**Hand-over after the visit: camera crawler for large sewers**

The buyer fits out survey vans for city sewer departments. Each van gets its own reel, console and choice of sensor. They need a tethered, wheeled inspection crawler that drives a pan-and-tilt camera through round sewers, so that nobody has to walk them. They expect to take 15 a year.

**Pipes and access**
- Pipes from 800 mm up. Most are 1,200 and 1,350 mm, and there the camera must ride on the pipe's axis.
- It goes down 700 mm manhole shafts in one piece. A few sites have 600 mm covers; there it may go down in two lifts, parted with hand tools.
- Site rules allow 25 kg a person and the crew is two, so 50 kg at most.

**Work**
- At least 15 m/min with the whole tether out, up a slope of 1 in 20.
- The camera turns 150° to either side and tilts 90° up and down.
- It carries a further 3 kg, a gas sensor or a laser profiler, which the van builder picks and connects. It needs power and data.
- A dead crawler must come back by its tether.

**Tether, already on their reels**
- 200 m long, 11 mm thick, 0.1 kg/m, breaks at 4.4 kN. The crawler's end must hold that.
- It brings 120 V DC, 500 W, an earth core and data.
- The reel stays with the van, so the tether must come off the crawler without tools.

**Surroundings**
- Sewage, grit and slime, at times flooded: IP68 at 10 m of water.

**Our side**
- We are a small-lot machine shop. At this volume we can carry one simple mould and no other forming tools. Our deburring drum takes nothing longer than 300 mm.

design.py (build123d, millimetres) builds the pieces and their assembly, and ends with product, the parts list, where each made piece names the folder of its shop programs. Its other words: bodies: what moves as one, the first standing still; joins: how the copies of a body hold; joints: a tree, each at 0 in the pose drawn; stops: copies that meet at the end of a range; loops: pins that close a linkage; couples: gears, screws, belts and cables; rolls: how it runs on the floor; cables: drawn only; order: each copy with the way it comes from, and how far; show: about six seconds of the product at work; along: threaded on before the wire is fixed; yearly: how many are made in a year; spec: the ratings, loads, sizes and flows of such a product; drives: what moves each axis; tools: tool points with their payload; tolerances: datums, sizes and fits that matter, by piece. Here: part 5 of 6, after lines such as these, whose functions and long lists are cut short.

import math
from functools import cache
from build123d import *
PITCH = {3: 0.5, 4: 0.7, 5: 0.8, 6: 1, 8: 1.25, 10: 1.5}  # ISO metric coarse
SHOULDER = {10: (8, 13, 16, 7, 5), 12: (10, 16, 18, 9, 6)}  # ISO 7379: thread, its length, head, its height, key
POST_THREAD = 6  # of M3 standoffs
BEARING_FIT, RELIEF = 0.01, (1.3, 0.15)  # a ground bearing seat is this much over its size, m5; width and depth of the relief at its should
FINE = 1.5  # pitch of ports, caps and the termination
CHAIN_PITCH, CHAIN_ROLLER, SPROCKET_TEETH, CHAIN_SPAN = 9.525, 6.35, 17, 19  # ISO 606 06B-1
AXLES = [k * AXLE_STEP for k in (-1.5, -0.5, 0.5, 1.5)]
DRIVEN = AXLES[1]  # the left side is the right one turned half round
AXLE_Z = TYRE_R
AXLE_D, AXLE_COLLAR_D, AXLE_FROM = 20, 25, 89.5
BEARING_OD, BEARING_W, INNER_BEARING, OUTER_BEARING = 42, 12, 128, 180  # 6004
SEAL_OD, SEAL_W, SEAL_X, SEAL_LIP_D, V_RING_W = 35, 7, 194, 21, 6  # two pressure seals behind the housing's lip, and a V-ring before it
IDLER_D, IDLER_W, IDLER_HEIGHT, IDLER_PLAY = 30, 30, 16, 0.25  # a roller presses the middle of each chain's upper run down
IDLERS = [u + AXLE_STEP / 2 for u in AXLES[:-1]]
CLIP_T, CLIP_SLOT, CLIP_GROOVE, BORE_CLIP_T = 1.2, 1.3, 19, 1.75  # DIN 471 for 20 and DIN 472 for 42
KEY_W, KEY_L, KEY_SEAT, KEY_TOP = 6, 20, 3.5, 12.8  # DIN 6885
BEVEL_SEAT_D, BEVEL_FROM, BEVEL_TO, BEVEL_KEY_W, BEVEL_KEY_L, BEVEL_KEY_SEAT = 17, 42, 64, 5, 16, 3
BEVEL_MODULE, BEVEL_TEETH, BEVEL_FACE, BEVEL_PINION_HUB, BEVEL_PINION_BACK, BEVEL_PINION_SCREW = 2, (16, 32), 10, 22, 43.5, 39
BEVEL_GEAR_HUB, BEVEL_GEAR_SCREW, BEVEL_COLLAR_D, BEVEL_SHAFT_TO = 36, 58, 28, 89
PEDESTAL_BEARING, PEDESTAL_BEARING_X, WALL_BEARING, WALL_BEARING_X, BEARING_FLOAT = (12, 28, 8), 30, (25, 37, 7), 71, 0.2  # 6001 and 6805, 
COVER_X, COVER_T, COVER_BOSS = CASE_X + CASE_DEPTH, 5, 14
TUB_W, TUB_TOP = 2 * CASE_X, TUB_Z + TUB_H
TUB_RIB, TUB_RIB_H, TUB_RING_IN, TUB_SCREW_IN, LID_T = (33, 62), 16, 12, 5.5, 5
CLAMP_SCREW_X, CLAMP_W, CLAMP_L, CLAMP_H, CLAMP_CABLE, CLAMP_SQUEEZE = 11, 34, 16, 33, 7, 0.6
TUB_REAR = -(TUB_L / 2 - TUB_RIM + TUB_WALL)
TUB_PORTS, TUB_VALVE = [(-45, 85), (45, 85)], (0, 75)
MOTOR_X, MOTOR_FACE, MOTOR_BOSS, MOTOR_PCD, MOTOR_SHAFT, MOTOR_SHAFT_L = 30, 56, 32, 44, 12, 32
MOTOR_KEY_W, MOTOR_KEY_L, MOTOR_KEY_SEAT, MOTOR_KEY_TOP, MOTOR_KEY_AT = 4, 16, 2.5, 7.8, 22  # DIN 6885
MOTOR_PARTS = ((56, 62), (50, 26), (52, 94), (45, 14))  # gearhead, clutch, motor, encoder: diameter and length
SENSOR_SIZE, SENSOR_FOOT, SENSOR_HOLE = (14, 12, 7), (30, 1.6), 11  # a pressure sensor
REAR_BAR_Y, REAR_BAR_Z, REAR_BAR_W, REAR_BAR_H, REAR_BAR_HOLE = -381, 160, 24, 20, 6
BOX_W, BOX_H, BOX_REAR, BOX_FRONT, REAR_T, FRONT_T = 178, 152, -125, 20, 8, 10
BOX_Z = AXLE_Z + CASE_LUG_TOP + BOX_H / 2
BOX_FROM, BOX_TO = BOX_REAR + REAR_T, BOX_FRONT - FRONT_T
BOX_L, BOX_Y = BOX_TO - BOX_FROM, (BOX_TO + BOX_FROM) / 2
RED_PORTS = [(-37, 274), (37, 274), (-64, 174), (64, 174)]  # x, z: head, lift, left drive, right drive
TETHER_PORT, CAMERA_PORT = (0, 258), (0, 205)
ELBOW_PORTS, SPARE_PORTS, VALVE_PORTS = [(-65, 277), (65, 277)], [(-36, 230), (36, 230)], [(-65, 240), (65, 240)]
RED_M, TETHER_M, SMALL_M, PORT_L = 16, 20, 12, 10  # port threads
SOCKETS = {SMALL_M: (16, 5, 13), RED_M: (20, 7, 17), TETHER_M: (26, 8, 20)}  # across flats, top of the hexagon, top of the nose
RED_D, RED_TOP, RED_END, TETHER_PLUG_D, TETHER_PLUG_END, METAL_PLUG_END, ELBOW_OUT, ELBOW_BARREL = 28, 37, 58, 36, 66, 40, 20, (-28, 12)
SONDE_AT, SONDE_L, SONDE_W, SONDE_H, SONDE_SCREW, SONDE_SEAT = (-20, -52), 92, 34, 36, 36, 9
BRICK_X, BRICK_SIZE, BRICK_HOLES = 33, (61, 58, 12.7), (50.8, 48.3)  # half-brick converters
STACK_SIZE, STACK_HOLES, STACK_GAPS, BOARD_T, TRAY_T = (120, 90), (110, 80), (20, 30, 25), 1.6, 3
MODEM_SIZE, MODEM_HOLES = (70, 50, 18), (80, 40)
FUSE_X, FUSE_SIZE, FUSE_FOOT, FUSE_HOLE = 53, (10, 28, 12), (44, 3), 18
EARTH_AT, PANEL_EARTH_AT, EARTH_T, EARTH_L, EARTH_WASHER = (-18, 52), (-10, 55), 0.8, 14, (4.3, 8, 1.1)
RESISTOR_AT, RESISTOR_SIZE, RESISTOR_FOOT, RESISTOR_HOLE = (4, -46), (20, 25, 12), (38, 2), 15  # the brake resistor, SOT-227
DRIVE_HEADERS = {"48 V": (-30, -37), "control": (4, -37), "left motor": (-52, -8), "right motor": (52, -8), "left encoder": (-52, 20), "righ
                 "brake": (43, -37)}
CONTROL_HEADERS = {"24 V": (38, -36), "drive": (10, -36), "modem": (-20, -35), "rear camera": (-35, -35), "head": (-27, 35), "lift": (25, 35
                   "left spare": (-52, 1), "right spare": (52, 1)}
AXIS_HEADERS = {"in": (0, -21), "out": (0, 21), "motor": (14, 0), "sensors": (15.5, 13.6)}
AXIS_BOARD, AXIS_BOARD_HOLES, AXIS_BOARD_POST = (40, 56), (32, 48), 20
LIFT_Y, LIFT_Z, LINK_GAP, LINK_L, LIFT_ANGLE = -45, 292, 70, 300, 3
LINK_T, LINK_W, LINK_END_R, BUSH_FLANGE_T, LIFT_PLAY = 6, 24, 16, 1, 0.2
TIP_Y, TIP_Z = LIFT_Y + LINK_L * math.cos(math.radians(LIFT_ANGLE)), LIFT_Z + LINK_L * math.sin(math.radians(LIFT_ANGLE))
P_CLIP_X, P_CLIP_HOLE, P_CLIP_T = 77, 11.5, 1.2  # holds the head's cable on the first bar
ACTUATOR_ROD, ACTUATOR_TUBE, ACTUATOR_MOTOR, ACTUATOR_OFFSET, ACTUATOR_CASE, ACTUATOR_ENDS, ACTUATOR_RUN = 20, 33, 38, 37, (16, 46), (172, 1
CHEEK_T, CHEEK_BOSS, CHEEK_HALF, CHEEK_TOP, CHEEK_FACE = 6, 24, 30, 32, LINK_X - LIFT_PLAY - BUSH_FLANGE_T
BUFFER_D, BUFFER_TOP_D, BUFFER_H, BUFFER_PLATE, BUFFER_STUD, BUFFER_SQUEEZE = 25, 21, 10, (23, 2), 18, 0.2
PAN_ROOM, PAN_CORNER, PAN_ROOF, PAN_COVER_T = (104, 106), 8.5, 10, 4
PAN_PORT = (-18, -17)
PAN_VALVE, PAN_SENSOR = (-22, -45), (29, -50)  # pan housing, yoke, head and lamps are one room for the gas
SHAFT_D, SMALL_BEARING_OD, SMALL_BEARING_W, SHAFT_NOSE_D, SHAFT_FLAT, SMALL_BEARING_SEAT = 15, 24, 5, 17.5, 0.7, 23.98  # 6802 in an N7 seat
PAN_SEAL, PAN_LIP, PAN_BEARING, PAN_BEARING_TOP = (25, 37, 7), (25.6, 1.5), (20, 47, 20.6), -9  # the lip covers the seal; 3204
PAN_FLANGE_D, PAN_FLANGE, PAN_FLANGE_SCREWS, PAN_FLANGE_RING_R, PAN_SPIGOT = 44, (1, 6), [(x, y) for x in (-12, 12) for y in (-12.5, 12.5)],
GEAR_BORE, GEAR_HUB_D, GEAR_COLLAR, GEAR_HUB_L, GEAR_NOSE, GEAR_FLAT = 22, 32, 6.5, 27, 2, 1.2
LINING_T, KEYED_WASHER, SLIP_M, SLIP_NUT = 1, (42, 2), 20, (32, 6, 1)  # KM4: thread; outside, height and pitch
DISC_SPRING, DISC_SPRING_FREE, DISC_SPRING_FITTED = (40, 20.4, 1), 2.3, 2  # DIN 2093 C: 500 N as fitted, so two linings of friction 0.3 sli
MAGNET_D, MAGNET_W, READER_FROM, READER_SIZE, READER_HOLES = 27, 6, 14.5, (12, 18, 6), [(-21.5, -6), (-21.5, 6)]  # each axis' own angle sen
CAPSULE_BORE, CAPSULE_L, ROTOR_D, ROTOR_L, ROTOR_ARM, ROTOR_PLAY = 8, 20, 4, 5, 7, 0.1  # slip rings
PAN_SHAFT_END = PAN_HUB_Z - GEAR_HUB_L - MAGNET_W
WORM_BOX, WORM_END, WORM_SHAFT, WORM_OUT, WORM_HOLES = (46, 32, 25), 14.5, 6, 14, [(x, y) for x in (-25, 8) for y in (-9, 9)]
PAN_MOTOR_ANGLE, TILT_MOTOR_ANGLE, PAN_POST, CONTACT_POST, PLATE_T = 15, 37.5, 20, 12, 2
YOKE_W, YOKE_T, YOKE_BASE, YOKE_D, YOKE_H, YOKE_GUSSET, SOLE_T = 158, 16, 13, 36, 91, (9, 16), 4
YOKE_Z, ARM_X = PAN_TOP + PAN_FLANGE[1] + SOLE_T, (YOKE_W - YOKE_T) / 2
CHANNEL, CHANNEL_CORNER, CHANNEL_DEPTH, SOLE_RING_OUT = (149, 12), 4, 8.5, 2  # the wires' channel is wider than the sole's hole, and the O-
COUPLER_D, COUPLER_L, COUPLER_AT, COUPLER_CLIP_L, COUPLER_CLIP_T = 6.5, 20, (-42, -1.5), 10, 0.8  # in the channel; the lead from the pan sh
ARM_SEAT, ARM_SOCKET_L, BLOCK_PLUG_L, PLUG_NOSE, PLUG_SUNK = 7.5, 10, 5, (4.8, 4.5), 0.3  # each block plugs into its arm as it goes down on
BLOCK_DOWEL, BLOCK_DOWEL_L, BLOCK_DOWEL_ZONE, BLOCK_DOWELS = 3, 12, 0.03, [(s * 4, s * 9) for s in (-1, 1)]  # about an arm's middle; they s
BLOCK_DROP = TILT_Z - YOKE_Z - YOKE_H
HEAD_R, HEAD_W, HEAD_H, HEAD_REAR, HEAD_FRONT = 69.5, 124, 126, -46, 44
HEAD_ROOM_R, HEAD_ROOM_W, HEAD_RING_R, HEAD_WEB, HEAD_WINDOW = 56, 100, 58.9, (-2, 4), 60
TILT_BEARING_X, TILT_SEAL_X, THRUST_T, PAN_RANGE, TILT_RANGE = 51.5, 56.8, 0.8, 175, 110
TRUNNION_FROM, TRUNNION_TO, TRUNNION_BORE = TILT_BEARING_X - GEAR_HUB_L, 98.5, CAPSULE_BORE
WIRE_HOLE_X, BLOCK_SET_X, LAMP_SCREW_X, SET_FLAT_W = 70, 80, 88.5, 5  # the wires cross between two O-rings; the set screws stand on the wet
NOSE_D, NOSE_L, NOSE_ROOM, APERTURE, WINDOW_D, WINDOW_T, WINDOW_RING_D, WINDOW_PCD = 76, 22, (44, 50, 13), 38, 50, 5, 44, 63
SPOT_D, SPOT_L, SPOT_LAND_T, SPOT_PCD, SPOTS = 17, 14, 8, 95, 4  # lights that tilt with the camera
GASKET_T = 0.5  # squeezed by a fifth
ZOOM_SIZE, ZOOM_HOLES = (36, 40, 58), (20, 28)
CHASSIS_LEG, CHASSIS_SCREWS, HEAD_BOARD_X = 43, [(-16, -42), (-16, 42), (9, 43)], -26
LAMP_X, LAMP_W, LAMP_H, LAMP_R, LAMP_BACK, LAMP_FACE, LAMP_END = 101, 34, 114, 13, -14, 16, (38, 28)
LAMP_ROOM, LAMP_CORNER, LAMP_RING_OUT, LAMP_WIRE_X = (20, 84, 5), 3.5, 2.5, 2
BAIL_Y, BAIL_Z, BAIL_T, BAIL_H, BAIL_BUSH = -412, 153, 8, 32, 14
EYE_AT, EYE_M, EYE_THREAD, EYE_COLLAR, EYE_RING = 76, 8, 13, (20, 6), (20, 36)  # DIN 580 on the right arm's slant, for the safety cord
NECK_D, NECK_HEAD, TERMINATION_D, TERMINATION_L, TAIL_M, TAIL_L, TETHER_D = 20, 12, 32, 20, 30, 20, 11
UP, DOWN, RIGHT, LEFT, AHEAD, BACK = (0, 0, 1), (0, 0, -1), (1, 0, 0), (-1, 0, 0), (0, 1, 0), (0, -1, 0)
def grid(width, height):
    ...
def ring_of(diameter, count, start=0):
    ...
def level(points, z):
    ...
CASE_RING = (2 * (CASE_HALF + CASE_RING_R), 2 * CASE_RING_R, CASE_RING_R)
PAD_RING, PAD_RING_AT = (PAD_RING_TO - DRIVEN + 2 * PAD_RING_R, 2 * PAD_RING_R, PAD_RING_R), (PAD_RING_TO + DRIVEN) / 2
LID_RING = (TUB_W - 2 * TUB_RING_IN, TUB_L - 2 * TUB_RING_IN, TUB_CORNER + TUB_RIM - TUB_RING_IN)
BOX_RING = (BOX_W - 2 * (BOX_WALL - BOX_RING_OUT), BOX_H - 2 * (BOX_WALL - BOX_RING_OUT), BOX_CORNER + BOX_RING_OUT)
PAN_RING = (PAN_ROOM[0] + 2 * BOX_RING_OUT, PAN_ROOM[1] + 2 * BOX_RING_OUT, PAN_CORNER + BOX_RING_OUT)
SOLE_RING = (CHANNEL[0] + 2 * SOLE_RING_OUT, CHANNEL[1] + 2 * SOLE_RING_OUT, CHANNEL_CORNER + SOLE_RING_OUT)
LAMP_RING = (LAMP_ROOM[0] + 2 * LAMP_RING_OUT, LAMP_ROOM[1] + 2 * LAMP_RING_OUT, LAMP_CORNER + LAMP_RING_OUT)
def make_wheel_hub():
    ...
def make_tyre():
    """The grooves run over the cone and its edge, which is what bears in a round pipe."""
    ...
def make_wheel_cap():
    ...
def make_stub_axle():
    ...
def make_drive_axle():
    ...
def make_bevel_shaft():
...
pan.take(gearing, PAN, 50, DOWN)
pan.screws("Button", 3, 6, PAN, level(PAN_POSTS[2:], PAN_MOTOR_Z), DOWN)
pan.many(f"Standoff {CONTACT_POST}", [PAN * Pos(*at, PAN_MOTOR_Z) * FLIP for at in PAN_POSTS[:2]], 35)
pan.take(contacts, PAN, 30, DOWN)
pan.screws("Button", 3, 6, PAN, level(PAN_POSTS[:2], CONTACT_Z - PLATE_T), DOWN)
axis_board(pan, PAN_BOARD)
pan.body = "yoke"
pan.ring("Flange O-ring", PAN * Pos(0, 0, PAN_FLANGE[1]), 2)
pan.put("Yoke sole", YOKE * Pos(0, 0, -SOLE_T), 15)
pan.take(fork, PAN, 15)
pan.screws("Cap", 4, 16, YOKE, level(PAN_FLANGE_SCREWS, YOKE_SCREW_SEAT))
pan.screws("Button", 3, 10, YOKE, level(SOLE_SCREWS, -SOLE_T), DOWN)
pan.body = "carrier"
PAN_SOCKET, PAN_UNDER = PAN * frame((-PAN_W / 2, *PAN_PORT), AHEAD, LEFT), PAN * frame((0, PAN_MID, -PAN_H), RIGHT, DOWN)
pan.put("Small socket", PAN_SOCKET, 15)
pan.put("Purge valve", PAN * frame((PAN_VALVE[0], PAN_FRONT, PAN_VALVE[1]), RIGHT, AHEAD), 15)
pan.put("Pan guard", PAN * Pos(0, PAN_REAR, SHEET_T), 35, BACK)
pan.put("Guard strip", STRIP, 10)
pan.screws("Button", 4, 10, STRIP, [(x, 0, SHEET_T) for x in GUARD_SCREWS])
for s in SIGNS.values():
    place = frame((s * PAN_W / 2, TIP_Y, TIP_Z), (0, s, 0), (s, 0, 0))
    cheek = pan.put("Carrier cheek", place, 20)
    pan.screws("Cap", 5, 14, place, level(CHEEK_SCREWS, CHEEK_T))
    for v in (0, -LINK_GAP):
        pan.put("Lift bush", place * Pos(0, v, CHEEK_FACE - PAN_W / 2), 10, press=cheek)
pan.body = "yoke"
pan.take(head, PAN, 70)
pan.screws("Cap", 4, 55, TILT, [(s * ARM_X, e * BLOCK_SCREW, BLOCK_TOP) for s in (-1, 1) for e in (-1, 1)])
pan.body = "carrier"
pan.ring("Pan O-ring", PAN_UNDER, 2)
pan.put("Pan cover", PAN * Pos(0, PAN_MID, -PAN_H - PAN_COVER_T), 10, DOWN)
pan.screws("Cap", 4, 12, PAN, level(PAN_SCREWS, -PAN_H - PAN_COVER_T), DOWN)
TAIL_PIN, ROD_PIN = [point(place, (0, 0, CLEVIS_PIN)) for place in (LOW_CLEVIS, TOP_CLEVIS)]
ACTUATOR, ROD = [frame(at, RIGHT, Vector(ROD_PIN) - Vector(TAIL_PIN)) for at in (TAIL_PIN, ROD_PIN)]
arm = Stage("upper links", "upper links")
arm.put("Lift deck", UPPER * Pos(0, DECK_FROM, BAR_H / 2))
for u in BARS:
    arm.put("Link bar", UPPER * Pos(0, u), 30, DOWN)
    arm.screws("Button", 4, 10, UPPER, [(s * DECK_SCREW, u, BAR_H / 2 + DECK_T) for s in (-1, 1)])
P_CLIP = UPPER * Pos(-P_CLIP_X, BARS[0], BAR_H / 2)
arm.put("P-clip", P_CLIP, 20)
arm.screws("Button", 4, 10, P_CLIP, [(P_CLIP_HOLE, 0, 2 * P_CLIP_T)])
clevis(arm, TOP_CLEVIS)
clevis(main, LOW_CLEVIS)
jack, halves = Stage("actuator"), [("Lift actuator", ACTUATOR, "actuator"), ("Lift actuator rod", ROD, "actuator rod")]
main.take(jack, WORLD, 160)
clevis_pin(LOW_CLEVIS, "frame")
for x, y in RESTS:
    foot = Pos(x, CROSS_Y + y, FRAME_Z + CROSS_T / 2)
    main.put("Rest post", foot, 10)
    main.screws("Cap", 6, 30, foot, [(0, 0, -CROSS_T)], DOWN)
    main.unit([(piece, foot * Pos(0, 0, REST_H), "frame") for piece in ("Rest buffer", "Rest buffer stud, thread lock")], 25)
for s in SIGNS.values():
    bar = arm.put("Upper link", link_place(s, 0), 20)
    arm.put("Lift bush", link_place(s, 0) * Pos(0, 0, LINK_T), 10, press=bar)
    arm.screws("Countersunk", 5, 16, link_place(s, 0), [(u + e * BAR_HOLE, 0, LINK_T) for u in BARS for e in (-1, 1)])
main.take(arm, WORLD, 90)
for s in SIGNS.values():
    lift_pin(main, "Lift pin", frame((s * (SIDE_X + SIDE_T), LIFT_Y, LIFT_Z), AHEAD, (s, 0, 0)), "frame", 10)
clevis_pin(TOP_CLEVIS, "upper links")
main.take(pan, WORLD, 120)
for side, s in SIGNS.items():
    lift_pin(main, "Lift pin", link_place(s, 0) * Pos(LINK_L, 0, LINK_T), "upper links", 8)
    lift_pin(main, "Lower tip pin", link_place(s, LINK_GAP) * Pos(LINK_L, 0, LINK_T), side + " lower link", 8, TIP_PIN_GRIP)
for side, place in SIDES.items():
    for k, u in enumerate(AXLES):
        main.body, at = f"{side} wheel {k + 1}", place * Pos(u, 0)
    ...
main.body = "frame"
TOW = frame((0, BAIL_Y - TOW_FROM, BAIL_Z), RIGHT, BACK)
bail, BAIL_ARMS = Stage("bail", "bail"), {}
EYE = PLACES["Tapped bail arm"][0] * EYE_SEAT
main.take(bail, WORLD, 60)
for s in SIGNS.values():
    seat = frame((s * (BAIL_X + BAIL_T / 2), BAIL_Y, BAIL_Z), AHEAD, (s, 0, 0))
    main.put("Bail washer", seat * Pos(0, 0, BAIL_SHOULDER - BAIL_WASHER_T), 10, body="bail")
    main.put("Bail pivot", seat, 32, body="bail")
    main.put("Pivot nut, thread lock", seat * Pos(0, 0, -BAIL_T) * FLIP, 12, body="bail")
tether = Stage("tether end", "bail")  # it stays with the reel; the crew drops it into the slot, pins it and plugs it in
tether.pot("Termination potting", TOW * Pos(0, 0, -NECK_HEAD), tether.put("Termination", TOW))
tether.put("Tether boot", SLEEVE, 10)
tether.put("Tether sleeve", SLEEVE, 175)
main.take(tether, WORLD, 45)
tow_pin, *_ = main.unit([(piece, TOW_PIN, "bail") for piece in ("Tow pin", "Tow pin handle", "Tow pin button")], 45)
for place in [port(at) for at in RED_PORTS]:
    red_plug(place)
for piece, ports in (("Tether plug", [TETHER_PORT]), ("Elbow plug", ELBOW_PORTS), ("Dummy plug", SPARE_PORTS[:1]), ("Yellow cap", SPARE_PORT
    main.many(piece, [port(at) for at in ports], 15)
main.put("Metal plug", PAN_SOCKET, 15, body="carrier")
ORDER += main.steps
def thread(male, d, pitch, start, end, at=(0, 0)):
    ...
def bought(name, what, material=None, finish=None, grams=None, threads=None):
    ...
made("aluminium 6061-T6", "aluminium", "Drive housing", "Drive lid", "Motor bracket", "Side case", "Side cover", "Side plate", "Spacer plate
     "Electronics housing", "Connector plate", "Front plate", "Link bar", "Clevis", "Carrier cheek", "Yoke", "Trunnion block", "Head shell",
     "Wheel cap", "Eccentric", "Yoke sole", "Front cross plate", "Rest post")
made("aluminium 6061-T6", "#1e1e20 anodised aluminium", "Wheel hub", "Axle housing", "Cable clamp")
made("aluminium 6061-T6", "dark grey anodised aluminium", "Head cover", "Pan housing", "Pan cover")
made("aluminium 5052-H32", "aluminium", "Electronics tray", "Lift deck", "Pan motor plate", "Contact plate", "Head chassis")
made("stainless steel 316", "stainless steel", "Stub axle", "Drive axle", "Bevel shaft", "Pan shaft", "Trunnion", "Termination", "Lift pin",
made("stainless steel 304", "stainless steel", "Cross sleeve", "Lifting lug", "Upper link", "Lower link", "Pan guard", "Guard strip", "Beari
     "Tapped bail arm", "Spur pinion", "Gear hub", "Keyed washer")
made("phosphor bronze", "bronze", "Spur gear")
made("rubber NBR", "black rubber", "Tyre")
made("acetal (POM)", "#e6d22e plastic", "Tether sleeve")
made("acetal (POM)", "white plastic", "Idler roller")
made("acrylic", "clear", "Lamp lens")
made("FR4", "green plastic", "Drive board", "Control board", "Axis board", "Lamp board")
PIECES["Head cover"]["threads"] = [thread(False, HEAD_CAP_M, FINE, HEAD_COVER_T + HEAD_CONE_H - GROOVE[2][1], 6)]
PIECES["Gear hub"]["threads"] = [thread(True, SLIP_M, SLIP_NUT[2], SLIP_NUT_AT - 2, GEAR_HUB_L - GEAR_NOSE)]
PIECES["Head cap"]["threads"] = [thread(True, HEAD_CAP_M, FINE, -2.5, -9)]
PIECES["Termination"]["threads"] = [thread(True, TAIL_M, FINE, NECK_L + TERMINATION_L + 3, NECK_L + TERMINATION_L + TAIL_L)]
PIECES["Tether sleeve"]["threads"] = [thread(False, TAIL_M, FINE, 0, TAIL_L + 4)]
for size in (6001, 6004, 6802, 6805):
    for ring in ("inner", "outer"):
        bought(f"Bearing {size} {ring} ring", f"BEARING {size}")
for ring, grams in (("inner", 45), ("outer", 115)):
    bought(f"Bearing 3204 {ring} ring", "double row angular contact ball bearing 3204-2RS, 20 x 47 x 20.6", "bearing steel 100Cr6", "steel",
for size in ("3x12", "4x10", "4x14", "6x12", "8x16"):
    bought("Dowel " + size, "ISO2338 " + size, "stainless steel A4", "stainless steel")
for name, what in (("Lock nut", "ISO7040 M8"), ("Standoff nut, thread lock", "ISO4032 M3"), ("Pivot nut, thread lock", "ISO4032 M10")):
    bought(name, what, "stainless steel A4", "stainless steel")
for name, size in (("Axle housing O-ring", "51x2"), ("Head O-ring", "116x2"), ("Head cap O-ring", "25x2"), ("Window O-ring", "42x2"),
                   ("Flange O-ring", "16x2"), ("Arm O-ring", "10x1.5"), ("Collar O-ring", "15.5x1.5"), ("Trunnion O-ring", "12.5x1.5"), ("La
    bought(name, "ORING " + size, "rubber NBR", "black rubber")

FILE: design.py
CORD_RINGS = {"Side case O-ring": (CASE_RING, 2), "Pad O-ring": (PAD_RING, 2), "Drive lid O-ring": (LID_RING, 3), "Electronics O-ring": (BOX_RING, 2), "Pan O-ring": (PAN_RING, 2), "Lamp O-ring": (LAMP_RING, 2),
              "Sole O-ring": (SOLE_RING, 1.5)}
for name, ((length, width, radius), cord) in CORD_RINGS.items():
    around = 2 * (length + width) - (8 - 2 * math.pi) * radius
    bought(name, f"O-ring NBR 70, cord {cord}, {around:.0f} long", "rubber NBR", "black rubber", round(around * cord ** 2 / 1000, 1))
for name, size, lips, grams in (("Axle seal", "20 x 35 x 7", "short lip", 10), ("Pan seal", "25 x 37 x 7", "two opposed lips", 10), ("Tilt seal", "15 x 24 x 5", "two opposed lips", 3)):
    bought(name, f"pressure rotary shaft seal {size}, 10 bar, {lips}, stainless spring, nbr", "rubber NBR", "black rubber", grams)
bought("V-ring", "V-ring grit excluder for a 20 mm shaft, nbr", "rubber NBR", "black rubber", 1.6)
for length in (*STACK_GAPS, CONTACT_POST):
    bought(f"Standoff {length}", f"brass hexagon pillar M3 x {length}, stud and tapped end", "brass", "brass", round(0.22 * length, 1),
           [thread(True, 3, 0.5, -0.75, -POST_THREAD), thread(False, 3, 0.5, length, length - POST_THREAD)])
bought("Shaft circlip", "shaft circlip DIN 471 20 x 1.2, groove 19 x 1.3", "stainless spring steel", "stainless steel", 1.3)
bought("Bearing circlip", "bore circlip DIN 472 42 x 1.75, groove 44.5 x 1.85", "spring steel", "blackened spring steel", 5.4)
bought("Pin circlip", "shaft circlip DIN 471 10 x 1, groove 9.6 x 1.1", "stainless spring steel", "stainless steel", 0.4)
bought("Coupler clip", f"self-adhesive nylon cable clip for {COUPLER_D} mm", "pa6", "white plastic", 0.2)
for name in ("Shaft circlip", "Bearing circlip", "Pin circlip", "Coupler clip"):
    PIECES[name]["flexible"] = True
bought("Axle key", "parallel key DIN6885 A 6 x 6 x 20, stainless", "stainless steel", "stainless steel", 5.3)
bought("Bevel gear key", "parallel key DIN6885 A 5 x 5 x 16, steel C45", "steel C45", "bright steel", 2.9)
bought("Motor key", "parallel key DIN6885 A 4 x 4 x 16, steel C45", "steel C45", "bright steel", 1.9)
bought("Disc spring", f"soft conical spring washer 40 x 20.4 x 1, {DISC_SPRING_FREE} high when free, fitted to {DISC_SPRING_FITTED}", "spring steel 51CrV4", "blackened spring steel", 7.3)
bought("Friction lining", f"dry friction washer {GEAR_BORE + 0.2} x {GEAR_HUB_D} x {LINING_T}, friction 0.3", "phenolic laminate", "brown plastic", 0.8)
bought("Slip nut, thread lock", "slotted round nut KM4, M20 x 1, DIN 981", "steel", "bright steel", 19, [thread(False, SLIP_M, SLIP_NUT[2], 0, SLIP_NUT[1])])
bought("Earth washer", "serrated lock washer M4, DIN 6798, stainless", "stainless spring steel", "stainless steel", 0.2)
bought("P-clip", "nylon P-clip 7 mm, 10 wide, M4, black", "pa6", "black plastic", 0.7)
bought("Lift bush", "flanged plain bush 10 x 12 x 7, flange 18, plastic", "filled acetal with solid lubricant", "dark grey plastic", 0.6)
bought("Bail bush", "flanged plain bush 12 x 14 x 9, flange 20, plastic", "filled acetal with solid lubricant", "dark grey plastic", 0.8)
bought("Eye bush", "plain bush 10 x 12 x 20, plastic", "filled acetal with solid lubricant", "dark grey plastic", 1)
bought("Pin washer", "plain thrust washer 10.2 x 18 x 1, plastic", "filled acetal with solid lubricant", "dark grey plastic", 0.25)
BUFFER = f"rubber stop buffer {BUFFER_D} x {BUFFER_H}, 280 N/mm, stainless stud M6 x {BUFFER_STUD}"
bought("Rest buffer", BUFFER, "rubber NBR", "black rubber", 4)
bought("Rest buffer stud, thread lock", BUFFER, "stainless steel", "stainless steel", 10, [thread(True, 6, PITCH[6], 0, -BUFFER_STUD)])
for name, material, finish, grams in (("Tow pin", "stainless steel 304", "stainless steel", 10.8), ("Tow pin handle", "pa6", "black plastic", 3.4), ("Tow pin button", "aluminium", "aluminium", 0.4)):
    bought(name, "ball lock pin 6 x 30, round handle, stainless, 16 kN double shear", material, finish, grams)
bought("Eye bolt, thread lock", "eye bolt DIN580 M8, 140 kg, stainless A2", "stainless steel A2", "stainless steel", 47, [thread(True, EYE_M, PITCH[EYE_M], 0, -EYE_THREAD)])
bought("Window gasket", f"flat rubber washer 42 x {WINDOW_D} x {GASKET_T}", "rubber NBR", "black rubber", 0.4)
bought("Termination potting", "epoxy socketing resin", "epoxy", "black plastic", 1.5)
bought("Bail washer", "ptfe washer M12, 13 x 24 x 2.5", "PTFE", "white plastic", 1.7)
bought("Thrust washer", f"ptfe thrust washer 15.2 x 28 x {THRUST_T}", "PTFE", "white plastic", 0.8)
bought("Grit washer", f"ptfe washer 25.2 x {PAN_FLANGE_D} x {THRUST_T}", "PTFE", "white plastic", 1.8)
bought("Clevis pin, thread lock", "shoulder screw 10 x 30, M8, ISO 7379, stainless", "stainless steel A4", "stainless steel", 33, [thread(True, 8, PITCH[8], -2.8, -SHOULDER[10][1])])
bought("Bail pivot", "shoulder screw 12 x 12, M10, ISO 7379, stainless", "stainless steel A4", "stainless steel", 36, [thread(True, 10, PITCH[10], -2.8, -SHOULDER[12][1])])
bought("Sprocket", f"double sprocket for two 06B-1 chains, {SPROCKET_TEETH} teeth, hardened, bore 20, keyway 6", "steel C45", "steel", 195)
bought("Chain", "roller chain 06B-1, simplex, 56 pitches, greased", "steel", "grey steel", 218)
bought("Bevel gear", "straight bevel gear module 2, 32 teeth, hardened, bore 17, keyway 5", "steel C45", "blackened steel", 240,
       [{"male": False, "d": 5, "pitch": PITCH[5], "from": [0, BEVEL_GEAR_HUB / 2, BEVEL_GEAR_SCREW - MOTOR_X], "to": [0, BEVEL_SEAT_D / 2 + 2.3, BEVEL_GEAR_SCREW - MOTOR_X]}])
bought("Bevel pinion", "straight bevel pinion module 2, 16 teeth, hardened, bore 12, keyway 4", "steel C45", "blackened steel", 60,
       [{"male": False, "d": 5, "pitch": PITCH[5], "from": [0, BEVEL_PINION_HUB / 2, BEVEL_PINION_SCREW], "to": [0, MOTOR_SHAFT / 2, BEVEL_PINION_SCREW]}])
DRIVE_MOTOR = "planetary gear motor 56 mm, 48 V 100 W, 100:1, 94 rpm, 7 N m, with suppression, tooth clutch and encoder"
bought("Drive motor", DRIVE_MOTOR, "steel", "black paint", 1850, [thread(False, 5, PITCH[5], 0, -11, at) for at in ring_of(MOTOR_PCD, 4, 45)])
bought("Drive motor shaft", DRIVE_MOTOR, "steel", "steel", 45)
WORM_MOTOR = "worm gear motor 24 V 10 rpm, 1 N m, 46 x 32, shaft 6 mm, with suppression and Hall encoder"
bought("Worm gear motor", WORM_MOTOR, "zinc alloy", "zinc alloy", 155, [thread(False, 3, PITCH[3], 0, -5, at) for at in WORM_HOLES])
bought("Worm gear motor shaft", WORM_MOTOR, "steel", "steel", 8.6)
LIFT_ACTUATOR = "sealed electric linear actuator 24 V, 1500 N, 6 mm/s, stroke 80, IP68, with suppression, Hall encoder and end switches"
bought("Lift actuator", LIFT_ACTUATOR, "aluminium", "aluminium", 720)
bought("Lift actuator rod", LIFT_ACTUATOR, "stainless steel", "chrome", 260)
for name, m, what, grams in (("Small socket", SMALL_M, "8 poles 3 A", 18), ("Bulkhead socket", RED_M, "10 poles 10 A", 40), ("Tether socket", TETHER_M, "6 poles 300 V 10 A", 80)):
    bought(name, f"keyed underwater bulkhead socket M{m}, {what}, with face seal", "stainless steel 316", "stainless steel", grams,
           [thread(True, m, FINE, 0, -PORT_L), thread(True, m, 1, *SOCKETS[m][1:])])
RED_PLUG = "keyed underwater plug with locking sleeve, 10 poles 10 A"
for name, m, what, material, finish, grams in (
        ("Locking sleeve", RED_M, RED_PLUG, "acetal", "#b01e32 plastic", 16),
        ("Tether plug", TETHER_M, "keyed underwater plug, 6 poles 300 V 10 A", "acetal", "black plastic", 70),
        ("Metal plug", SMALL_M, "keyed underwater plug, metal shell, 8 poles 3 A", "stainless steel 316", "stainless steel", 30),
        ("Elbow plug", SMALL_M, "keyed underwater elbow plug, 8 poles 3 A", "acetal", "black plastic", 12),
        ("Dummy plug", SMALL_M, "underwater dummy plug", "acetal", "#a8452a plastic", 5),
        ("Yellow cap", SMALL_M, "underwater sealing cap with grip", "acetal", "#e6d22e plastic", 30)):
    bought(name, what, material, finish, grams, [thread(False, m, 1, SOCKETS[m][1] + 0.5, SOCKETS[m][2])])
bought("Rubber plug", RED_PLUG, "rubber CR", "black rubber", 14)
bought("Purge valve", "nitrogen purge and relief valve M12, with cap and face seal", "stainless steel 316", "stainless steel", 20, [thread(True, SMALL_M, FINE, 0, -PORT_L)])
bought("Rear camera", "underwater rear view camera with LEDs, 24 V 3 W, M16 stem with face seal", "aluminium", "grey paint", 70, [thread(True, RED_M, FINE, 0, -PORT_L)])
bought("Spot lamp", "underwater LED spot lamp 24 V 2 W, 180 lm, M12 stem with face seal", "aluminium", "black paint", 11, [thread(True, SMALL_M, FINE, 0, -PORT_L)])
bought("Pressure sensor", "pressure sensor module, 400 kPa absolute, 5 V, analogue", "PA6", "black plastic", 3)
bought("Angle sensor", "off-axis absolute magnetic angle sensor, 5 V, PWM", "PA6", "black plastic", 3, [thread(False, 3, PITCH[3], 0, 5, at) for at in READER_HOLES])
bought("Angle magnet", f"ring magnet on a hub, bore {SHAFT_D}, for an angle sensor", "aluminium", "black paint", 9,
       [{"male": False, "d": 3, "pitch": PITCH[3], "from": [MAGNET_D / 2, 0, MAGNET_W / 2], "to": [SHAFT_D / 2, 0, MAGNET_W / 2]}])
for name, grams in (("Slip ring", 4), ("Slip ring rotor", 1)):
    bought(name, "capsule slip ring 7.9 mm, 8 ways 2 A, gold contacts", "PA6", "black plastic", grams)
bought("Lead coupler", f"keyed miniature in-line plug and socket, 8 poles 2 A, {COUPLER_D} mm", "TPU", "black rubber", 1.5)
bought("Arm socket", "keyed miniature blind-mate socket insert, 8 poles 2 A", "PA6", "black plastic", 0.7)
bought("Block plug", "keyed miniature blind-mate plug insert, 8 poles 2 A", "PA6", "black plastic", 0.6)
bought("Brake resistor", "thick film brake resistor 27 ohm, rated 100 W on a heat sink, SOT-227", "PA6 V0", "black plastic", 28)
bought("Sonde", "potted 512 Hz locating sonde 24 V 1 W, with face seal", "polyurethane", "black plastic", 180)
bought("Converter 48 V", "half-brick DC converter 120 V to 48 V, 500 W, current limited", "aluminium", "black plastic", 115)
bought("Converter 24 V", "half-brick DC converter 120 V to 24 V, 150 W, current limited", "aluminium", "black plastic", 115)
bought("Fuse holder", "covered fuse holder 5 x 20 with slow ceramic fuse 6.3 A, 300 V DC", "PA6 V0", "black plastic", 8)
bought("Earth terminal", "stamped ring lug DIN 46234, 2.5 mm2, M4", "copper, tinned", "tin", 1.2)
bought("Tether modem", "tether modem for video and RS-485, 24 V 4 W", "aluminium", "black paint", 70)
bought("Zoom camera", "block camera, 10x zoom, 24 V 4 W", "aluminium", "black paint", 130, [thread(False, 3, PITCH[3], 0, 5, at) for at in grid(*ZOOM_HOLES)])
bought("Window", f"toughened glass window {WINDOW_D} x {WINDOW_T}", "glass", "clear", 24)
bought("Tether boot", "bend restrictor for 11 mm cable", "rubber CR", "black rubber", 70)

GROUND_SEATS = {**{piece: [(AXLE_D, z + BEARING_W / 2) for z in (0, OUTER_BEARING - INNER_BEARING)] for piece in ("Stub axle", "Drive axle")},
                "Bevel shaft": [(d, z + width / 2) for (d, _, width), z in ((PEDESTAL_BEARING, PEDESTAL_BEARING_X), (WALL_BEARING, WALL_BEARING_X))],
                "Pan shaft": [(PAN_BEARING[0], PAN_BEARING_TOP - PAN_BEARING[2] / 2)]}
TOLERANCES = {piece: {"general": "ISO 2768-mK", "features": [{"at": [(d + BEARING_FIT) / 2, 0, z], "size": "js5", "ra": 0.4} for d, z in seats]} for piece, seats in GROUND_SEATS.items()}
for piece, face, dowels in (("Yoke", [ARM_X, YOKE_D / 2 - 1, YOKE_H], [[s * ARM_X + x, y, YOKE_H - BLOCK_DOWEL] for s in (-1, 1) for x, y in BLOCK_DOWELS]),
                            ("Trunnion block", [YOKE_D / 2 - 1, -BLOCK_DROP, YOKE_T / 2], [[y, BLOCK_DOWEL - BLOCK_DROP, YOKE_T / 2 + x] for x, y in BLOCK_DOWELS])):  # they set the tilt axis
    TOLERANCES[piece] = {"general": "ISO 2768-mK", "datums": [face, dowels[0]], "features": [{"at": at, "size": "H7", "position": BLOCK_DOWEL_ZONE} for at in dowels]}

# ================================================================ motion
BAR_CORNER = (REAR_BAR_Y - REAR_BAR_W / 2 - BAIL_Y, REAR_BAR_Z + REAR_BAR_H / 2 - BAIL_Z)
BAIL_UP = round(180 - math.degrees(math.atan2(*BAR_CORNER[::-1]) + math.asin(BAIL_H / 2 / math.hypot(*BAR_CORNER))), 1)


def hinge(name, on, at, axis, moves=None, **more):
    return {"name": name, "type": "hinge", "on": on, "moves": moves or name, "at": list(at), "axis": list(axis), **more}


JOINTS = [hinge(f"{side} wheel {k + 1}", "frame", point(place, (u, 0, (INNER_BEARING + OUTER_BEARING + BEARING_W) / 2)), LEFT) for side, place in SIDES.items() for k, u in enumerate(AXLES)]
JOINTS += [hinge(f"{side} idler {k + 1}", "frame", point(place, (u, IDLER_HEIGHT, COVER_X - IDLER_W / 2)), LEFT) for side, place in SIDES.items() for k, u in enumerate(IDLERS)]
JOINTS += [hinge(side + " motor", "frame", point(face), heading(face, DOWN)) for side, face in MOTOR_FACES.items()]
JOINTS += [hinge("actuator", "frame", TAIL_PIN, RIGHT),
           {"name": "lift", "type": "slide", "on": "actuator", "moves": "actuator rod", "at": point(ACTUATOR, (0, 0, ACTUATOR_ENDS[0])), "axis": heading(ACTUATOR), "range": [0, ACTUATOR_RUN]},
           hinge("upper links", "frame", point(UPPER), RIGHT), hinge("carrier", "upper links", (0, TIP_Y, TIP_Z), RIGHT),
           *[hinge(side + " lower link", "frame", point(link_place(s, LINK_GAP), (0, 0, LINK_T / 2)), RIGHT) for side, s in SIGNS.items()],
           hinge("pan", "carrier", point(PAN, (0, 0, PAN_BEARING_TOP - PAN_BEARING[2] / 2)), UP, "yoke", range=[-PAN_RANGE, PAN_RANGE]), hinge("pan motor", "carrier", point(PAN_MOTOR_FACE), UP),
           hinge("tilt", "yoke", point(TILT), RIGHT, "head", range=[-TILT_RANGE, TILT_RANGE]), hinge("tilt motor", "head", point(TILT_MOTOR_FACE), RIGHT),
           hinge("bail", "frame", (0, BAIL_Y, BAIL_Z), LEFT, range=[0, BAIL_UP], holds_by="hand")]  # it follows the tether and falls back on its stop
LOOPS = [{"between": ["actuator rod", "upper links"], "at": ROD_PIN, "axis": list(RIGHT)},
         *[{"between": [side + " lower link", "carrier"], "at": [s * (CHEEK_FACE - 2), TIP_Y, TIP_Z - LINK_GAP], "axis": list(RIGHT)} for side, s in SIGNS.items()]]

# ================================================================ electrics
# Rails   120 V, 5 A     from the console through the tether, the middle plug and the fuse; the console's stop button cuts it
#         earth          the tether's own core, to a screw of its own in the connector plate and another in the front plate
#          48 V, 10 A    from the left converter to the drive board, whose chopper holds it under 54 V with the brake resistor
#          24 V, 6 A     from the right converter to the control board, which passes it on, each load behind a fuse of its own
#          12 V, 0.5 A   from a regulator on the drive board, for its gate drivers
#           5 V, 1 A     from a regulator on each of the drive, control and axis boards, which talk over RS-485
# Loads   two drive motors, 2.6 A and 5 A peak     bridges of the drive board, which holds their draw to 7.5 A together; lower red plugs
#         their clutches, 0.1 A, and encoders      switches and inputs of the drive board, same cables; a 0.5 A fuse in each clutch's feed
#         lift actuator, 1.5 A, with its encoder   bridge and inputs of the control board, upper right red plug
#         pan and tilt motors, 0.65 A stalled      bridge and encoder inputs of one axis board each, head cable from the upper left red plug
#         pan and tilt angle sensors               an input of each axis board; they read the axes themselves, behind the slipping gears
#         lamps and spots, 0.34 and 0.085 A each   switch of the control board, head cable, slip rings, yoke and trunnions
#         zoom camera                              the head's axis board; rear camera, sonde, modem and two spare ports from the control board
#         three pressure sensors                   on the control board, in the drive housing (drive board) and in the pan housing (axis board); each room holds 0.5 bar of nitrogen
#         arming link between the elbow plugs      control board; without it the bridges of wheels and lift stay off
# Slip rings and the yoke's connectors are rated 2 A a way: the lights, 1.02 A, have two ways of their own behind 1.5 A on the control board,
# and tilt motor, camera and board, 0.86 A, two more behind 1.25 A on the pan's axis board
# Plugs   drive board: XT30 for the 48 V, VH for the motors, XH of 2 poles for the brake resistor and of 6 and 7 for the encoders, GH for the bus
#         control board: NV for the 24 V, XH of 8, 6 and 3 poles for head, lift and sonde, GH for the bus alone, PH for the rest
#         axis board: XH of 8 poles in, PH of 8 out, of 6 for the motor and of 4 for the sensors
CABLES = []


def cable(d, *legs, finish="black rubber"):
    """legs: (body, place, corners). Each corner is rounded to a little over three diameters."""
    corners, through = [(body, Vector(point(place, at))) for body, place, points in legs for at in points], []
    ways = [(b - a).normalized() for (_, a), (_, b) in zip(corners, corners[1:])]
    for (body, at), before, after in zip(corners, ways[:1] + ways, ways + ways[-1:]):
        reach = 3.2 * d * math.tan(math.radians(before.get_angle(after)) / 2)
        for p, way in ((at - before * reach, before), (at + after * reach, after))[:1 + (reach > 0.01)]:
            through.append([body, [round(v, 2) for v in p], [round(v, 3) for v in way]])
    CABLES.append({"d": d, "finish": finish, "through": through})


def lead(d, body, place, *corners, colour="grey"):
    cable(d, (body, place, corners), finish=colour + " plastic")


def plugged(at, out):
    """From a plug on the connector plate, straight out."""
    return [(at[0], BOX_REAR - end, at[1]) for end in out]


NOSE = -NECK_HEAD
cable(TETHER_D, ("bail", TOW, [(0, 0, NOSE), (0, 0, 335)]), finish="#e6d22e rubber")
BIGHT = [(-6, -45, 3), (0, -22, 10), (0, -8.4, 10), (0, -8.4, -10), (0, -22, -10), (-6, -45, 0)]  # of the safety cord, spliced through its eye
cable(3, ("bail", Pos(*point(EYE, (0, 0, EYE_RING[1] / 2))), BIGHT), ("bail", TOW, [(52, -5, 82), (30, -28, 272)]))
cable(10, ("bail", TOW, [(0, 0, NOSE), (0, 0, NOSE - 22)]), ("frame", WORLD, [(38, -410, 138), (36, -345, 138), *plugged(TETHER_PORT, (105, TETHER_PLUG_END))]))
for at, (x, z), bight in zip(RED_PORTS[2:], TUB_PORTS, ((-8, -350), (76, -330))):
    cable(8, ("frame", WORLD, [*plugged(at, (RED_END, RED_END + 20)), (*bight, 160), (x, -315, z), (x, TUB_REAR - RED_END, z)]))
LOW, HIGH = [TUB_TOP + LID_T + up for up in (CLAMP_CABLE / 2, 1.5 * CLAMP_CABLE - CLAMP_SQUEEZE)]  # the two cables in the clamp
HELD = CLAMP_CABLE / 2 + P_CLIP_T
# From the clamp to the P-clip the head's cable is a free loop that pays out as the lift rises; its corners stand with the frame
cable(CLAMP_CABLE, ("frame", WORLD, [*plugged(RED_PORTS[0], (RED_END, 97)), (0, -222, HIGH), (0, -165, HIGH), (-72, 0, HIGH), (-74, 165, HIGH), (-74, 165, 215)]),
      ("upper links", P_CLIP, [(0, -41, -53), (0, -41, HELD), (0, 25, HELD), (-29, 63, 18), (-29, 117, -15)]),  # beyond the clip a second loop hangs under the plug
      ("carrier", PAN_SOCKET, [(-4, 51, METAL_PLUG_END + 36), (0, 0, METAL_PLUG_END + 36), (0, 0, METAL_PLUG_END)]))
cable(CLAMP_CABLE, ("frame", WORLD, [*plugged(RED_PORTS[1], (RED_END, 99)), (0, -224, LOW), (0, -160, LOW), (52, -40, LOW + 3), (52, 195, LOW + 3)]), ("actuator", ACTUATOR, [(52, 28, 31), (ACTUATOR_MOTOR / 2 + 1, 28, 31)]))
ARCH = [(0, ELBOW_BARREL[1]), (0, 21), (40, 27)]  # of the arming link: inward and up from an elbow plug
cable(3, ("frame", REAR, [(x + s * inward, z - BOX_Z + up, ELBOW_OUT) for (x, z), s in zip(ELBOW_PORTS, (1, -1)) for inward, up in ARCH[::s]]))

MOTOR_END = DRIVEN + MOTOR_FACE + sum(length for _, length in MOTOR_PARTS)
lead(4, "frame", WORLD, point(TUB_SOCKETS[0], (0, 0, -PORT_L)), (TUB_PORTS[0][0], -MOTOR_END, AXLE_Z))
lead(4, "frame", WORLD, point(TUB_SOCKETS[1], (0, 0, -PORT_L)), (45, -162, AXLE_Z), (3, -135, 115), (3, 178, 115), (MOTOR_X, 178, 92), (MOTOR_X, MOTOR_END, 92))
lead(2, "frame", WORLD, point(TUB_SOCKETS[1], (4, 3, -PORT_L)), (49, -150, 88), *[point(TUB_SENSOR, (x, 0, 5.5)) for x in (-35, -SENSOR_SIZE[0] / 2)])


def looped(at, z, *corners):
    """From the back of a socket of the connector plate into a service loop, which lies at z between that plate and the stack."""
    return [(at[0], at[1] - BOX_Z, up) for up in (BOX_L + REAR_T - PORT_L, z)] + level(corners, z)


def header(name, *heights):
    """Points over a header of the drive or control board, starting on it."""
    deck, at = (0, DRIVE_HEADERS[name]) if name in DRIVE_HEADERS else (1, CONTROL_HEADERS[name])
    z = sum(STACK_GAPS[:deck + 1]) + (deck + 1) * BOARD_T
    return [(*at, z + up) for up in (0, *heights)]


BRICK_EDGE, BRICK_PIN, OVER, ASIDE = BRICK_SIZE[1] / 2, BRICK_SIZE[2] / 2, STACK_SIZE[1] / 2 + 10, STACK_SIZE[0] / 2 + 9
TRAY_TOP = sum(STACK_GAPS) + 2 * BOARD_T + TRAY_T
FUSE_TOP, MODEM_TOP = TRAY_TOP + FUSE_SIZE[2], TRAY_TOP + MODEM_SIZE[2]
TETHER_Z, LUG_AXIS = TETHER_PORT[1], 2.15
lead(2.5, "frame", INSIDE, *looped((5, TETHER_Z - 4), 106, (5, -56), (FUSE_X + 16, -56), (FUSE_X + 16, 40), (FUSE_X, 40), (FUSE_X, -10)), (FUSE_X, -10, FUSE_TOP), colour="red")
LUG_END = EARTH_AT[0] - EARTH_L
lead(2.5, "frame", INSIDE, *looped((-2, TETHER_Z + 6), 116, (-2, -58), (LUG_END - 9, -58), (LUG_END - 9, EARTH_AT[1])), (LUG_END - 9, EARTH_AT[1], LUG_AXIS), (LUG_END, EARTH_AT[1], LUG_AXIS), colour="green")
LUG_END = PANEL_EARTH_AT[0] + EARTH_L
lead(2.5, "frame", INSIDE, *looped((2, TETHER_Z + 6), 106, (LUG_END + 14, PANEL_EARTH_AT[1])), *[(LUG_END + x, PANEL_EARTH_AT[1], BOX_L - LUG_AXIS) for x in (14, 0)], colour="green")
for s, name in ((-1, "48 V"), (1, "24 V")):
    lead(2.5, "frame", INSIDE, (FUSE_X + 2 * s, 10, FUSE_TOP), (FUSE_X + 2 * s, 10, 103), (s * 46, OVER, 103), (s * 46, OVER, BRICK_PIN), (s * 46, BRICK_EDGE, BRICK_PIN), colour="red")
    lead(2.5, "frame", INSIDE, *looped((s * 6, TETHER_Z), 112, (s * 8, -40), (s * 26, -40), (s * 10, OVER)), (s * 10, OVER, BRICK_PIN), (s * 10, BRICK_EDGE, BRICK_PIN), colour="black")
    start, top = header(name, 20)
    lead(2.5, "frame", INSIDE, start, top, (top[0], -OVER, top[2]), (top[0], -OVER, BRICK_PIN), (top[0], -BRICK_EDGE, BRICK_PIN))
start, top = header("brake", 20)
lead(2.5, "frame", INSIDE, start, top, (top[0], -OVER - 4, top[2]), (top[0], -OVER - 4, 9), (RESISTOR_AT[0] + RESISTOR_SIZE[0] / 2, RESISTOR_AT[1] - 7, 9))
for (side, s), motor, elbow, spare in zip(reversed(SIGNS.items()), RED_PORTS[2:], ELBOW_PORTS, SPARE_PORTS):
    for d, name, at, z, turn, rise in ((3, "motor", motor, 103, 5, -8), (2.5, "encoder", motor, 108, 2, 20), (2, "link", elbow, 114, 2, 15), (2.5, "spare", spare, 116, -22, -20)):
        start, top = header(f"{side} {name}", 20)
        lead(d, "frame", INSIDE, *looped(at, z, (s * turn, at[1] - BOX_Z), (s * turn, rise), (s * ASIDE, rise)), (s * ASIDE, rise, top[2]), top, start)
for name, at, far in (("head", RED_PORTS[0], ((-46, -38), (-28, -38))), ("lift", RED_PORTS[1], ((44, -38), (26, -38))), ("rear camera", CAMERA_PORT, ((-16, 44), (-35, 44)))):
    start, = header(name)
    lead(2.5, "frame", INSIDE, *looped(at, 110, *far, start[:2]), start)
(start, top), (end, over) = header("control", 20), header("drive", 18)
lead(2.5, "frame", INSIDE, start, top, (top[0], -OVER, top[2]), (over[0], -OVER, over[2]), over, end)
start, top = header("modem", 38)
lead(2, "frame", INSIDE, start, top, (top[0], -MODEM_SIZE[1] / 2, top[2]))
lead(2, "frame", INSIDE, *looped((0, TETHER_Z - 5), 109, (0, -52), (-20, -52), (-20, 12)), (-20, 12, MODEM_TOP))
start, top = header("sonde", 16)
lead(2, "frame", INSIDE, start, top, (top[0], 50, top[2]), (top[0], 50, 118), (SONDE_AT[0], 50, 118), *[(SONDE_AT[0], y, BOX_TO - SONDE_AT[1]) for y in (50, BOX_H / 2)])


def on_axis_board(place, name, *heights):
    return [point(place, (*AXIS_HEADERS[name], AXIS_BOARD_POST + BOARD_T + up)) for up in (0, *heights)]


lead(3, "carrier", WORLD, point(PAN_SOCKET, (0, 0, -PORT_L)), point(PAN, (-40, *PAN_PORT)), point(PAN, (-40, PAN_PORT[0], -52)), *on_axis_board(PAN_BOARD, "in", 20)[::-1])
for d, name, up, corners in ((3, "motor", 16, [(-10, -62, -58), (10, -58, -66), (23.8, -58, -66)]), (3, "out", 37, [(0, -ROTOR_ARM, PAN_SHAFT_END - 3.5)]),
                             (2, "sensors", 30, [(-23, -35.5, -62), (-23, -READER_SIZE[1] / 2, -62)]), (2, "sensors", 15, [(*PAN_SENSOR, z) for z in (-46, -PAN_ROOF - SENSOR_SIZE[2])])):
    lead(d, "carrier", WORLD, *on_axis_board(PAN_BOARD, name, up), *[point(PAN, at) for at in corners])
NEAR, FAR, ASKEW = COUPLER_AT[0] + COUPLER_L / 2, COUPLER_AT[0] - COUPLER_L / 2, COUPLER_AT[1]
SOCKET_BACK, PLUG_BACK, BY_WALL = YOKE_H - PLUG_SUNK - ARM_SOCKET_L, PLUG_SUNK + BLOCK_PLUG_L - BLOCK_DROP, (CHANNEL[1] / 2 - 0.8, CHANNEL_DEPTH - 1.2)
cable(3, ("yoke", PAN_END, [(0, 0, -CAPSULE_L)]), ("yoke", YOKE, [(0, 0, COUPLER_Z), (NEAR / 2, 2, COUPLER_Z), (NEAR, ASKEW, COUPLER_Z)]), finish="grey plastic")
lead(3, "yoke", YOKE, (FAR, ASKEW, COUPLER_Z - 1.2), (-ARM_X - 1.2, 0, 1.8), (-ARM_X, 0, SOCKET_BACK))
lead(1.5, "yoke", YOKE, *[(x, ASKEW - 2.5, COUPLER_Z) for x in (FAR, FAR - 6)], *[(x, *BY_WALL) for x in (FAR - 6, -NEAR)], (ARM_X, 0, COUPLER_Z), (ARM_X, 0, SOCKET_BACK))  # the right lamp's pair
lead(3, "yoke", TILT, (-WIRE_HOLE_X, 0.8, PLUG_BACK), (-WIRE_HOLE_X - 0.4, 0.8, 2.3), (-TRUNNION_FROM - CAPSULE_L, 0, 2))
for side, s in SIGNS.items():
    cable(1.5, ("yoke", TILT, [(s * WIRE_HOLE_X, -1.5, z) for z in (PLUG_BACK, 0)]),
          ("yoke", LAMPS[side], [(LAMP_WIRE_X, 0, z) for z in (-1, LAMP_FACE - LAMP_ROOM[2] + BOARD_T)]), finish="grey plastic")
ROTOR_X = ROTOR_L - ROTOR_D / 2 - TRUNNION_FROM
for d, name, up, corners in ((3, "in", 17.4, [(HEAD_BOARD_X, -41, 43), (HEAD_BOARD_X, -41, 18.5), (ROTOR_X, 0, 18.5), (ROTOR_X, 0, ROTOR_ARM)]), (3, "motor", 15, [(-11, -45, 35), (0.5, -45, 35)]),
                             (2, "sensors", 12, [(-19, -36, 37.6), (-33, -36, 12), (-35, -11, 12), (-35, -11, -12), (-30, -24, -12), (-30, -24, -HEAD_WEB[1])])):
    lead(d, "head", WORLD, *on_axis_board(HEAD_BOARD, name, up), *[point(HEAD, at) for at in corners])
DECK, OUT_Y, SPOT_BACKS = -HEAD_WEB[0] + PLATE_T + AXIS_BOARD_POST + BOARD_T, AXIS_HEADERS["out"][1], level(ring_of(SPOT_PCD, SPOTS, 135), PORT_L - SPOT_LAND_T - HEAD_FRONT)
for d, x, past, z, end in ((2.5, HEAD_BOARD_X - 4, -34, 12, [(-34, 11, -17), (-ZOOM_SIZE[0] / 2, 11, -17)]), (2.5, HEAD_BOARD_X - 8, -38, 12, [(-38, 11, -23), (-ZOOM_SIZE[0] / 2, 11, -23)]),
                           (2, HEAD_BOARD_X, -42, 17, [(-42, 11, -22), (*SPOT_BACKS[0][:2], -30), SPOT_BACKS[0]])):  # the camera's supply, its video line, and the spots' supply
    lead(d, "head", HEAD, (x, OUT_Y, DECK), (x, OUT_Y, DECK + 15), (x, 39, DECK + 15), (x, 39, z), (past, 11, z), *end)
for start, end in zip(SPOT_BACKS, SPOT_BACKS[1:]):
    lead(2, "head", HEAD, start, (*start[:2], -33), (*end[:2], -33), end)

if __name__ == "__main__":
    assembly = Compound(children=[
        *[at * make_drive_housing() for at in PLACES["Drive housing"]],  # Drive housing
        *[at * make_cross_sleeve() for at in PLACES["Cross sleeve"]],  # Cross sleeve
        *[at * make_side_case() for at in PLACES["Side case"]],  # Side case
        *[at * make_side_cover() for at in PLACES["Side cover"]],  # Side cover
        *[at * make_stub_axle() for at in PLACES["Stub axle"]],  # Stub axle
        *[at * make_axle_housing() for at in PLACES["Axle housing"]],  # Axle housing
        *[at * make_drive_axle() for at in PLACES["Drive axle"]],  # Drive axle
        *[at * make_bevel_shaft() for at in PLACES["Bevel shaft"]],  # Bevel shaft
        *[at * make_eccentric() for at in PLACES["Eccentric"]],  # Eccentric
        *[at * make_idler_roller() for at in PLACES["Idler roller"]],  # Idler roller
        *[at * make_motor_bracket() for at in PLACES["Motor bracket"]],  # Motor bracket
        *[at * make_drive_lid() for at in PLACES["Drive lid"]],  # Drive lid
        *[at * make_cable_clamp() for at in PLACES["Cable clamp"]],  # Cable clamp
        *[at * make_front_plate() for at in PLACES["Front plate"]],  # Front plate
        *[at * make_drive_board() for at in PLACES["Drive board"]],  # Drive board
        *[at * make_control_board() for at in PLACES["Control board"]],  # Control board
        *[at * make_electronics_tray() for at in PLACES["Electronics tray"]],  # Electronics tray
        *[at * make_connector_plate() for at in PLACES["Connector plate"]],  # Connector plate
        *[at * make_electronics_housing() for at in PLACES["Electronics housing"]],  # Electronics housing
        *[at * make_cross_plate() for at in PLACES["Cross plate"]],  # Cross plate
        *[at * make_front_cross_plate() for at in PLACES["Front cross plate"]],  # Front cross plate
        *[at * make_spacer_plate() for at in PLACES["Spacer plate"]],  # Spacer plate
        *[at * make_side_plate() for at in PLACES["Side plate"]],  # Side plate
        *[at * make_outrigger() for at in PLACES["Outrigger"]],  # Outrigger
        *[at * make_lifting_lug() for at in PLACES["Lifting lug"]],  # Lifting lug
        *[at * make_rear_bar() for at in PLACES["Rear bar"]],  # Rear bar
        *[at * make_head_chassis() for at in PLACES["Head chassis"]],  # Head chassis
        *[at * make_spur_pinion() for at in PLACES["Spur pinion"]],  # Spur pinion
        *[at * make_axis_board() for at in PLACES["Axis board"]],  # Axis board
        *[at * make_head_shell() for at in PLACES["Head shell"]],  # Head shell
        *[at * make_gear_hub() for at in PLACES["Gear hub"]],  # Gear hub
        *[at * make_spur_gear() for at in PLACES["Spur gear"]],  # Spur gear
        *[at * make_trunnion() for at in PLACES["Trunnion"]],  # Trunnion
        *[at * make_trunnion_block() for at in PLACES["Trunnion block"]],  # Trunnion block
        *[at * make_lamp_body() for at in PLACES["Lamp body"]],  # Lamp body
        *[at * make_lamp_board() for at in PLACES["Lamp board"]],  # Lamp board
        *[at * make_lamp_lens() for at in PLACES["Lamp lens"]],  # Lamp lens
        *[at * make_lamp_bezel() for at in PLACES["Lamp bezel"]],  # Lamp bezel
        *[at * make_head_cover() for at in PLACES["Head cover"]],  # Head cover
        *[at * make_head_bezel() for at in PLACES["Head bezel"]],  # Head bezel
        *[at * make_head_cap() for at in PLACES["Head cap"]],  # Head cap
        *[at * make_window_ring() for at in PLACES["Window ring"]],  # Window ring
        *[at * make_yoke() for at in PLACES["Yoke"]],  # Yoke
        *[at * make_yoke_sole() for at in PLACES["Yoke sole"]],  # Yoke sole
        *[at * make_pan_motor_plate() for at in PLACES["Pan motor plate"]],  # Pan motor plate
        *[at * make_pan_housing() for at in PLACES["Pan housing"]],  # Pan housing
        *[at * make_bearing_plate() for at in PLACES["Bearing plate"]],  # Bearing plate
        *[at * make_contact_plate() for at in PLACES["Contact plate"]],  # Contact plate
        *[at * make_keyed_washer() for at in PLACES["Keyed washer"]],  # Keyed washer
        *[at * make_guard_strip() for at in PLACES["Guard strip"]],  # Guard strip
        *[at * make_pan_shaft() for at in PLACES["Pan shaft"]],  # Pan shaft
        *[at * make_pan_guard() for at in PLACES["Pan guard"]],  # Pan guard
        *[at * make_carrier_cheek() for at in PLACES["Carrier cheek"]],  # Carrier cheek
        *[at * make_pan_cover() for at in PLACES["Pan cover"]],  # Pan cover
        *[at * make_lift_deck() for at in PLACES["Lift deck"]],  # Lift deck
        *[at * make_link_bar() for at in PLACES["Link bar"]],  # Link bar
        *[at * make_clevis() for at in PLACES["Clevis"]],  # Clevis
        *[at * make_lower_link() for at in PLACES["Lower link"]],  # Lower link
        *[at * make_upper_link() for at in PLACES["Upper link"]],  # Upper link
        *[at * make_lift_pin() for at in PLACES["Lift pin"]],  # Lift pin
        *[at * make_lower_base_pin() for at in PLACES["Lower base pin"]],  # Lower base pin
        *[at * make_lower_tip_pin() for at in PLACES["Lower tip pin"]],  # Lower tip pin
        *[at * make_rest_post() for at in PLACES["Rest post"]],  # Rest post
        *[at * make_wheel_hub() for at in PLACES["Wheel hub"]],  # Wheel hub
        *[at * make_tyre() for at in PLACES["Tyre"]],  # Tyre
        *[at * make_wheel_cap() for at in PLACES["Wheel cap"]],  # Wheel cap
        *[at * make_tow_block() for at in PLACES["Tow block"]],  # Tow block
        *[at * make_termination() for at in PLACES["Termination"]],  # Termination
        *[at * make_tether_sleeve() for at in PLACES["Tether sleeve"]],  # Tether sleeve
        *[at * make_bail_arm() for at in PLACES["Bail arm"]],  # Bail arm
        *[at * make_tapped_bail_arm() for at in PLACES["Tapped bail arm"]],  # Tapped bail arm
        *[at * make_dowel(6, 12) for at in PLACES["Dowel 6x12"]],  # Dowel 6x12
        *[at * make_cord_ring(*CORD_RINGS["Pad O-ring"]) for at in PLACES["Pad O-ring"]],  # Pad O-ring
        *[at * make_dowel(4, 10) for at in PLACES["Dowel 4x10"]],  # Dowel 4x10
        *[at * make_dowel(4, 14) for at in PLACES["Dowel 4x14"]],  # Dowel 4x14
        *[at * make_dowel(BLOCK_DOWEL, BLOCK_DOWEL_L) for at in PLACES["Dowel 3x12"]],  # Dowel 3x12
        *[at * make_cord_ring(*CORD_RINGS["Side case O-ring"]) for at in PLACES["Side case O-ring"]],  # Side case O-ring
        *[at * make_ring(AXLE_D, 27, BEARING_W, AXLE_D) for at in PLACES["Bearing 6004 inner ring"]],  # Bearing 6004 inner ring
        *[at * make_ring(27.2, BEARING_OD, BEARING_W, BEARING_OD) for at in PLACES["Bearing 6004 outer ring"]],  # Bearing 6004 outer ring
        *[at * make_bore_circlip() for at in PLACES["Bearing circlip"]],  # Bearing circlip
        *[at * make_shaft_seal(AXLE_D, SEAL_OD, SEAL_W) for at in PLACES["Axle seal"]],  # Axle seal
        *[at * make_v_ring() for at in PLACES["V-ring"]],  # V-ring
        *[at * make_o_ring(51, 2) for at in PLACES["Axle housing O-ring"]],  # Axle housing O-ring
        *[at * make_shaft_circlip(CLIP_GROOVE, CLIP_T, 4, 2.6) for at in PLACES["Shaft circlip"]],  # Shaft circlip
        *[at * make_key(KEY_W, KEY_L) for at in PLACES["Axle key"]],  # Axle key
        *[at * make_sprocket() for at in PLACES["Sprocket"]],  # Sprocket
        *[at * make_chain() for at in PLACES["Chain"]],  # Chain
        *[at * make_key(BEVEL_KEY_W, BEVEL_KEY_L) for at in PLACES["Bevel gear key"]],  # Bevel gear key
        *[at * make_bevel_gear() for at in PLACES["Bevel gear"]],  # Bevel gear
        *[at * make_ring(PEDESTAL_BEARING[0], 17.1, PEDESTAL_BEARING[2], PEDESTAL_BEARING[0]) for at in PLACES["Bearing 6001 inner ring"]],  # Bearing 6001 inner ring
        *[at * make_ring(17.3, *PEDESTAL_BEARING[1:], PEDESTAL_BEARING[1]) for at in PLACES["Bearing 6001 outer ring"]],  # Bearing 6001 outer ring
        *[at * make_ring(WALL_BEARING[0], 28.8, WALL_BEARING[2], WALL_BEARING[0]) for at in PLACES["Bearing 6805 inner ring"]],  # Bearing 6805 inner ring
        *[at * make_ring(29, *WALL_BEARING[1:], WALL_BEARING[1]) for at in PLACES["Bearing 6805 outer ring"]],  # Bearing 6805 outer ring
        *[at * make_pressure_sensor() for at in PLACES["Pressure sensor"]],  # Pressure sensor
        *[at * make_drive_motor() for at in PLACES["Drive motor"]],  # Drive motor
        *[at * make_drive_motor_shaft() for at in PLACES["Drive motor shaft"]],  # Drive motor shaft
        *[at * make_key(MOTOR_KEY_W, MOTOR_KEY_L) for at in PLACES["Motor key"]],  # Motor key
        *[at * make_bevel_pinion() for at in PLACES["Bevel pinion"]],  # Bevel pinion
        *[at * make_socket(RED_M) for at in PLACES["Bulkhead socket"]],  # Bulkhead socket
        *[at * make_locking_sleeve() for at in PLACES["Locking sleeve"]],  # Locking sleeve
        *[at * make_rubber_plug() for at in PLACES["Rubber plug"]],  # Rubber plug
        *[at * make_valve() for at in PLACES["Purge valve"]],  # Purge valve
        *[at * make_cord_ring(*CORD_RINGS["Drive lid O-ring"]) for at in PLACES["Drive lid O-ring"]],  # Drive lid O-ring
        *[at * make_converter() for at in PLACES["Converter 48 V"]],  # Converter 48 V
        *[at * make_converter() for at in PLACES["Converter 24 V"]],  # Converter 24 V
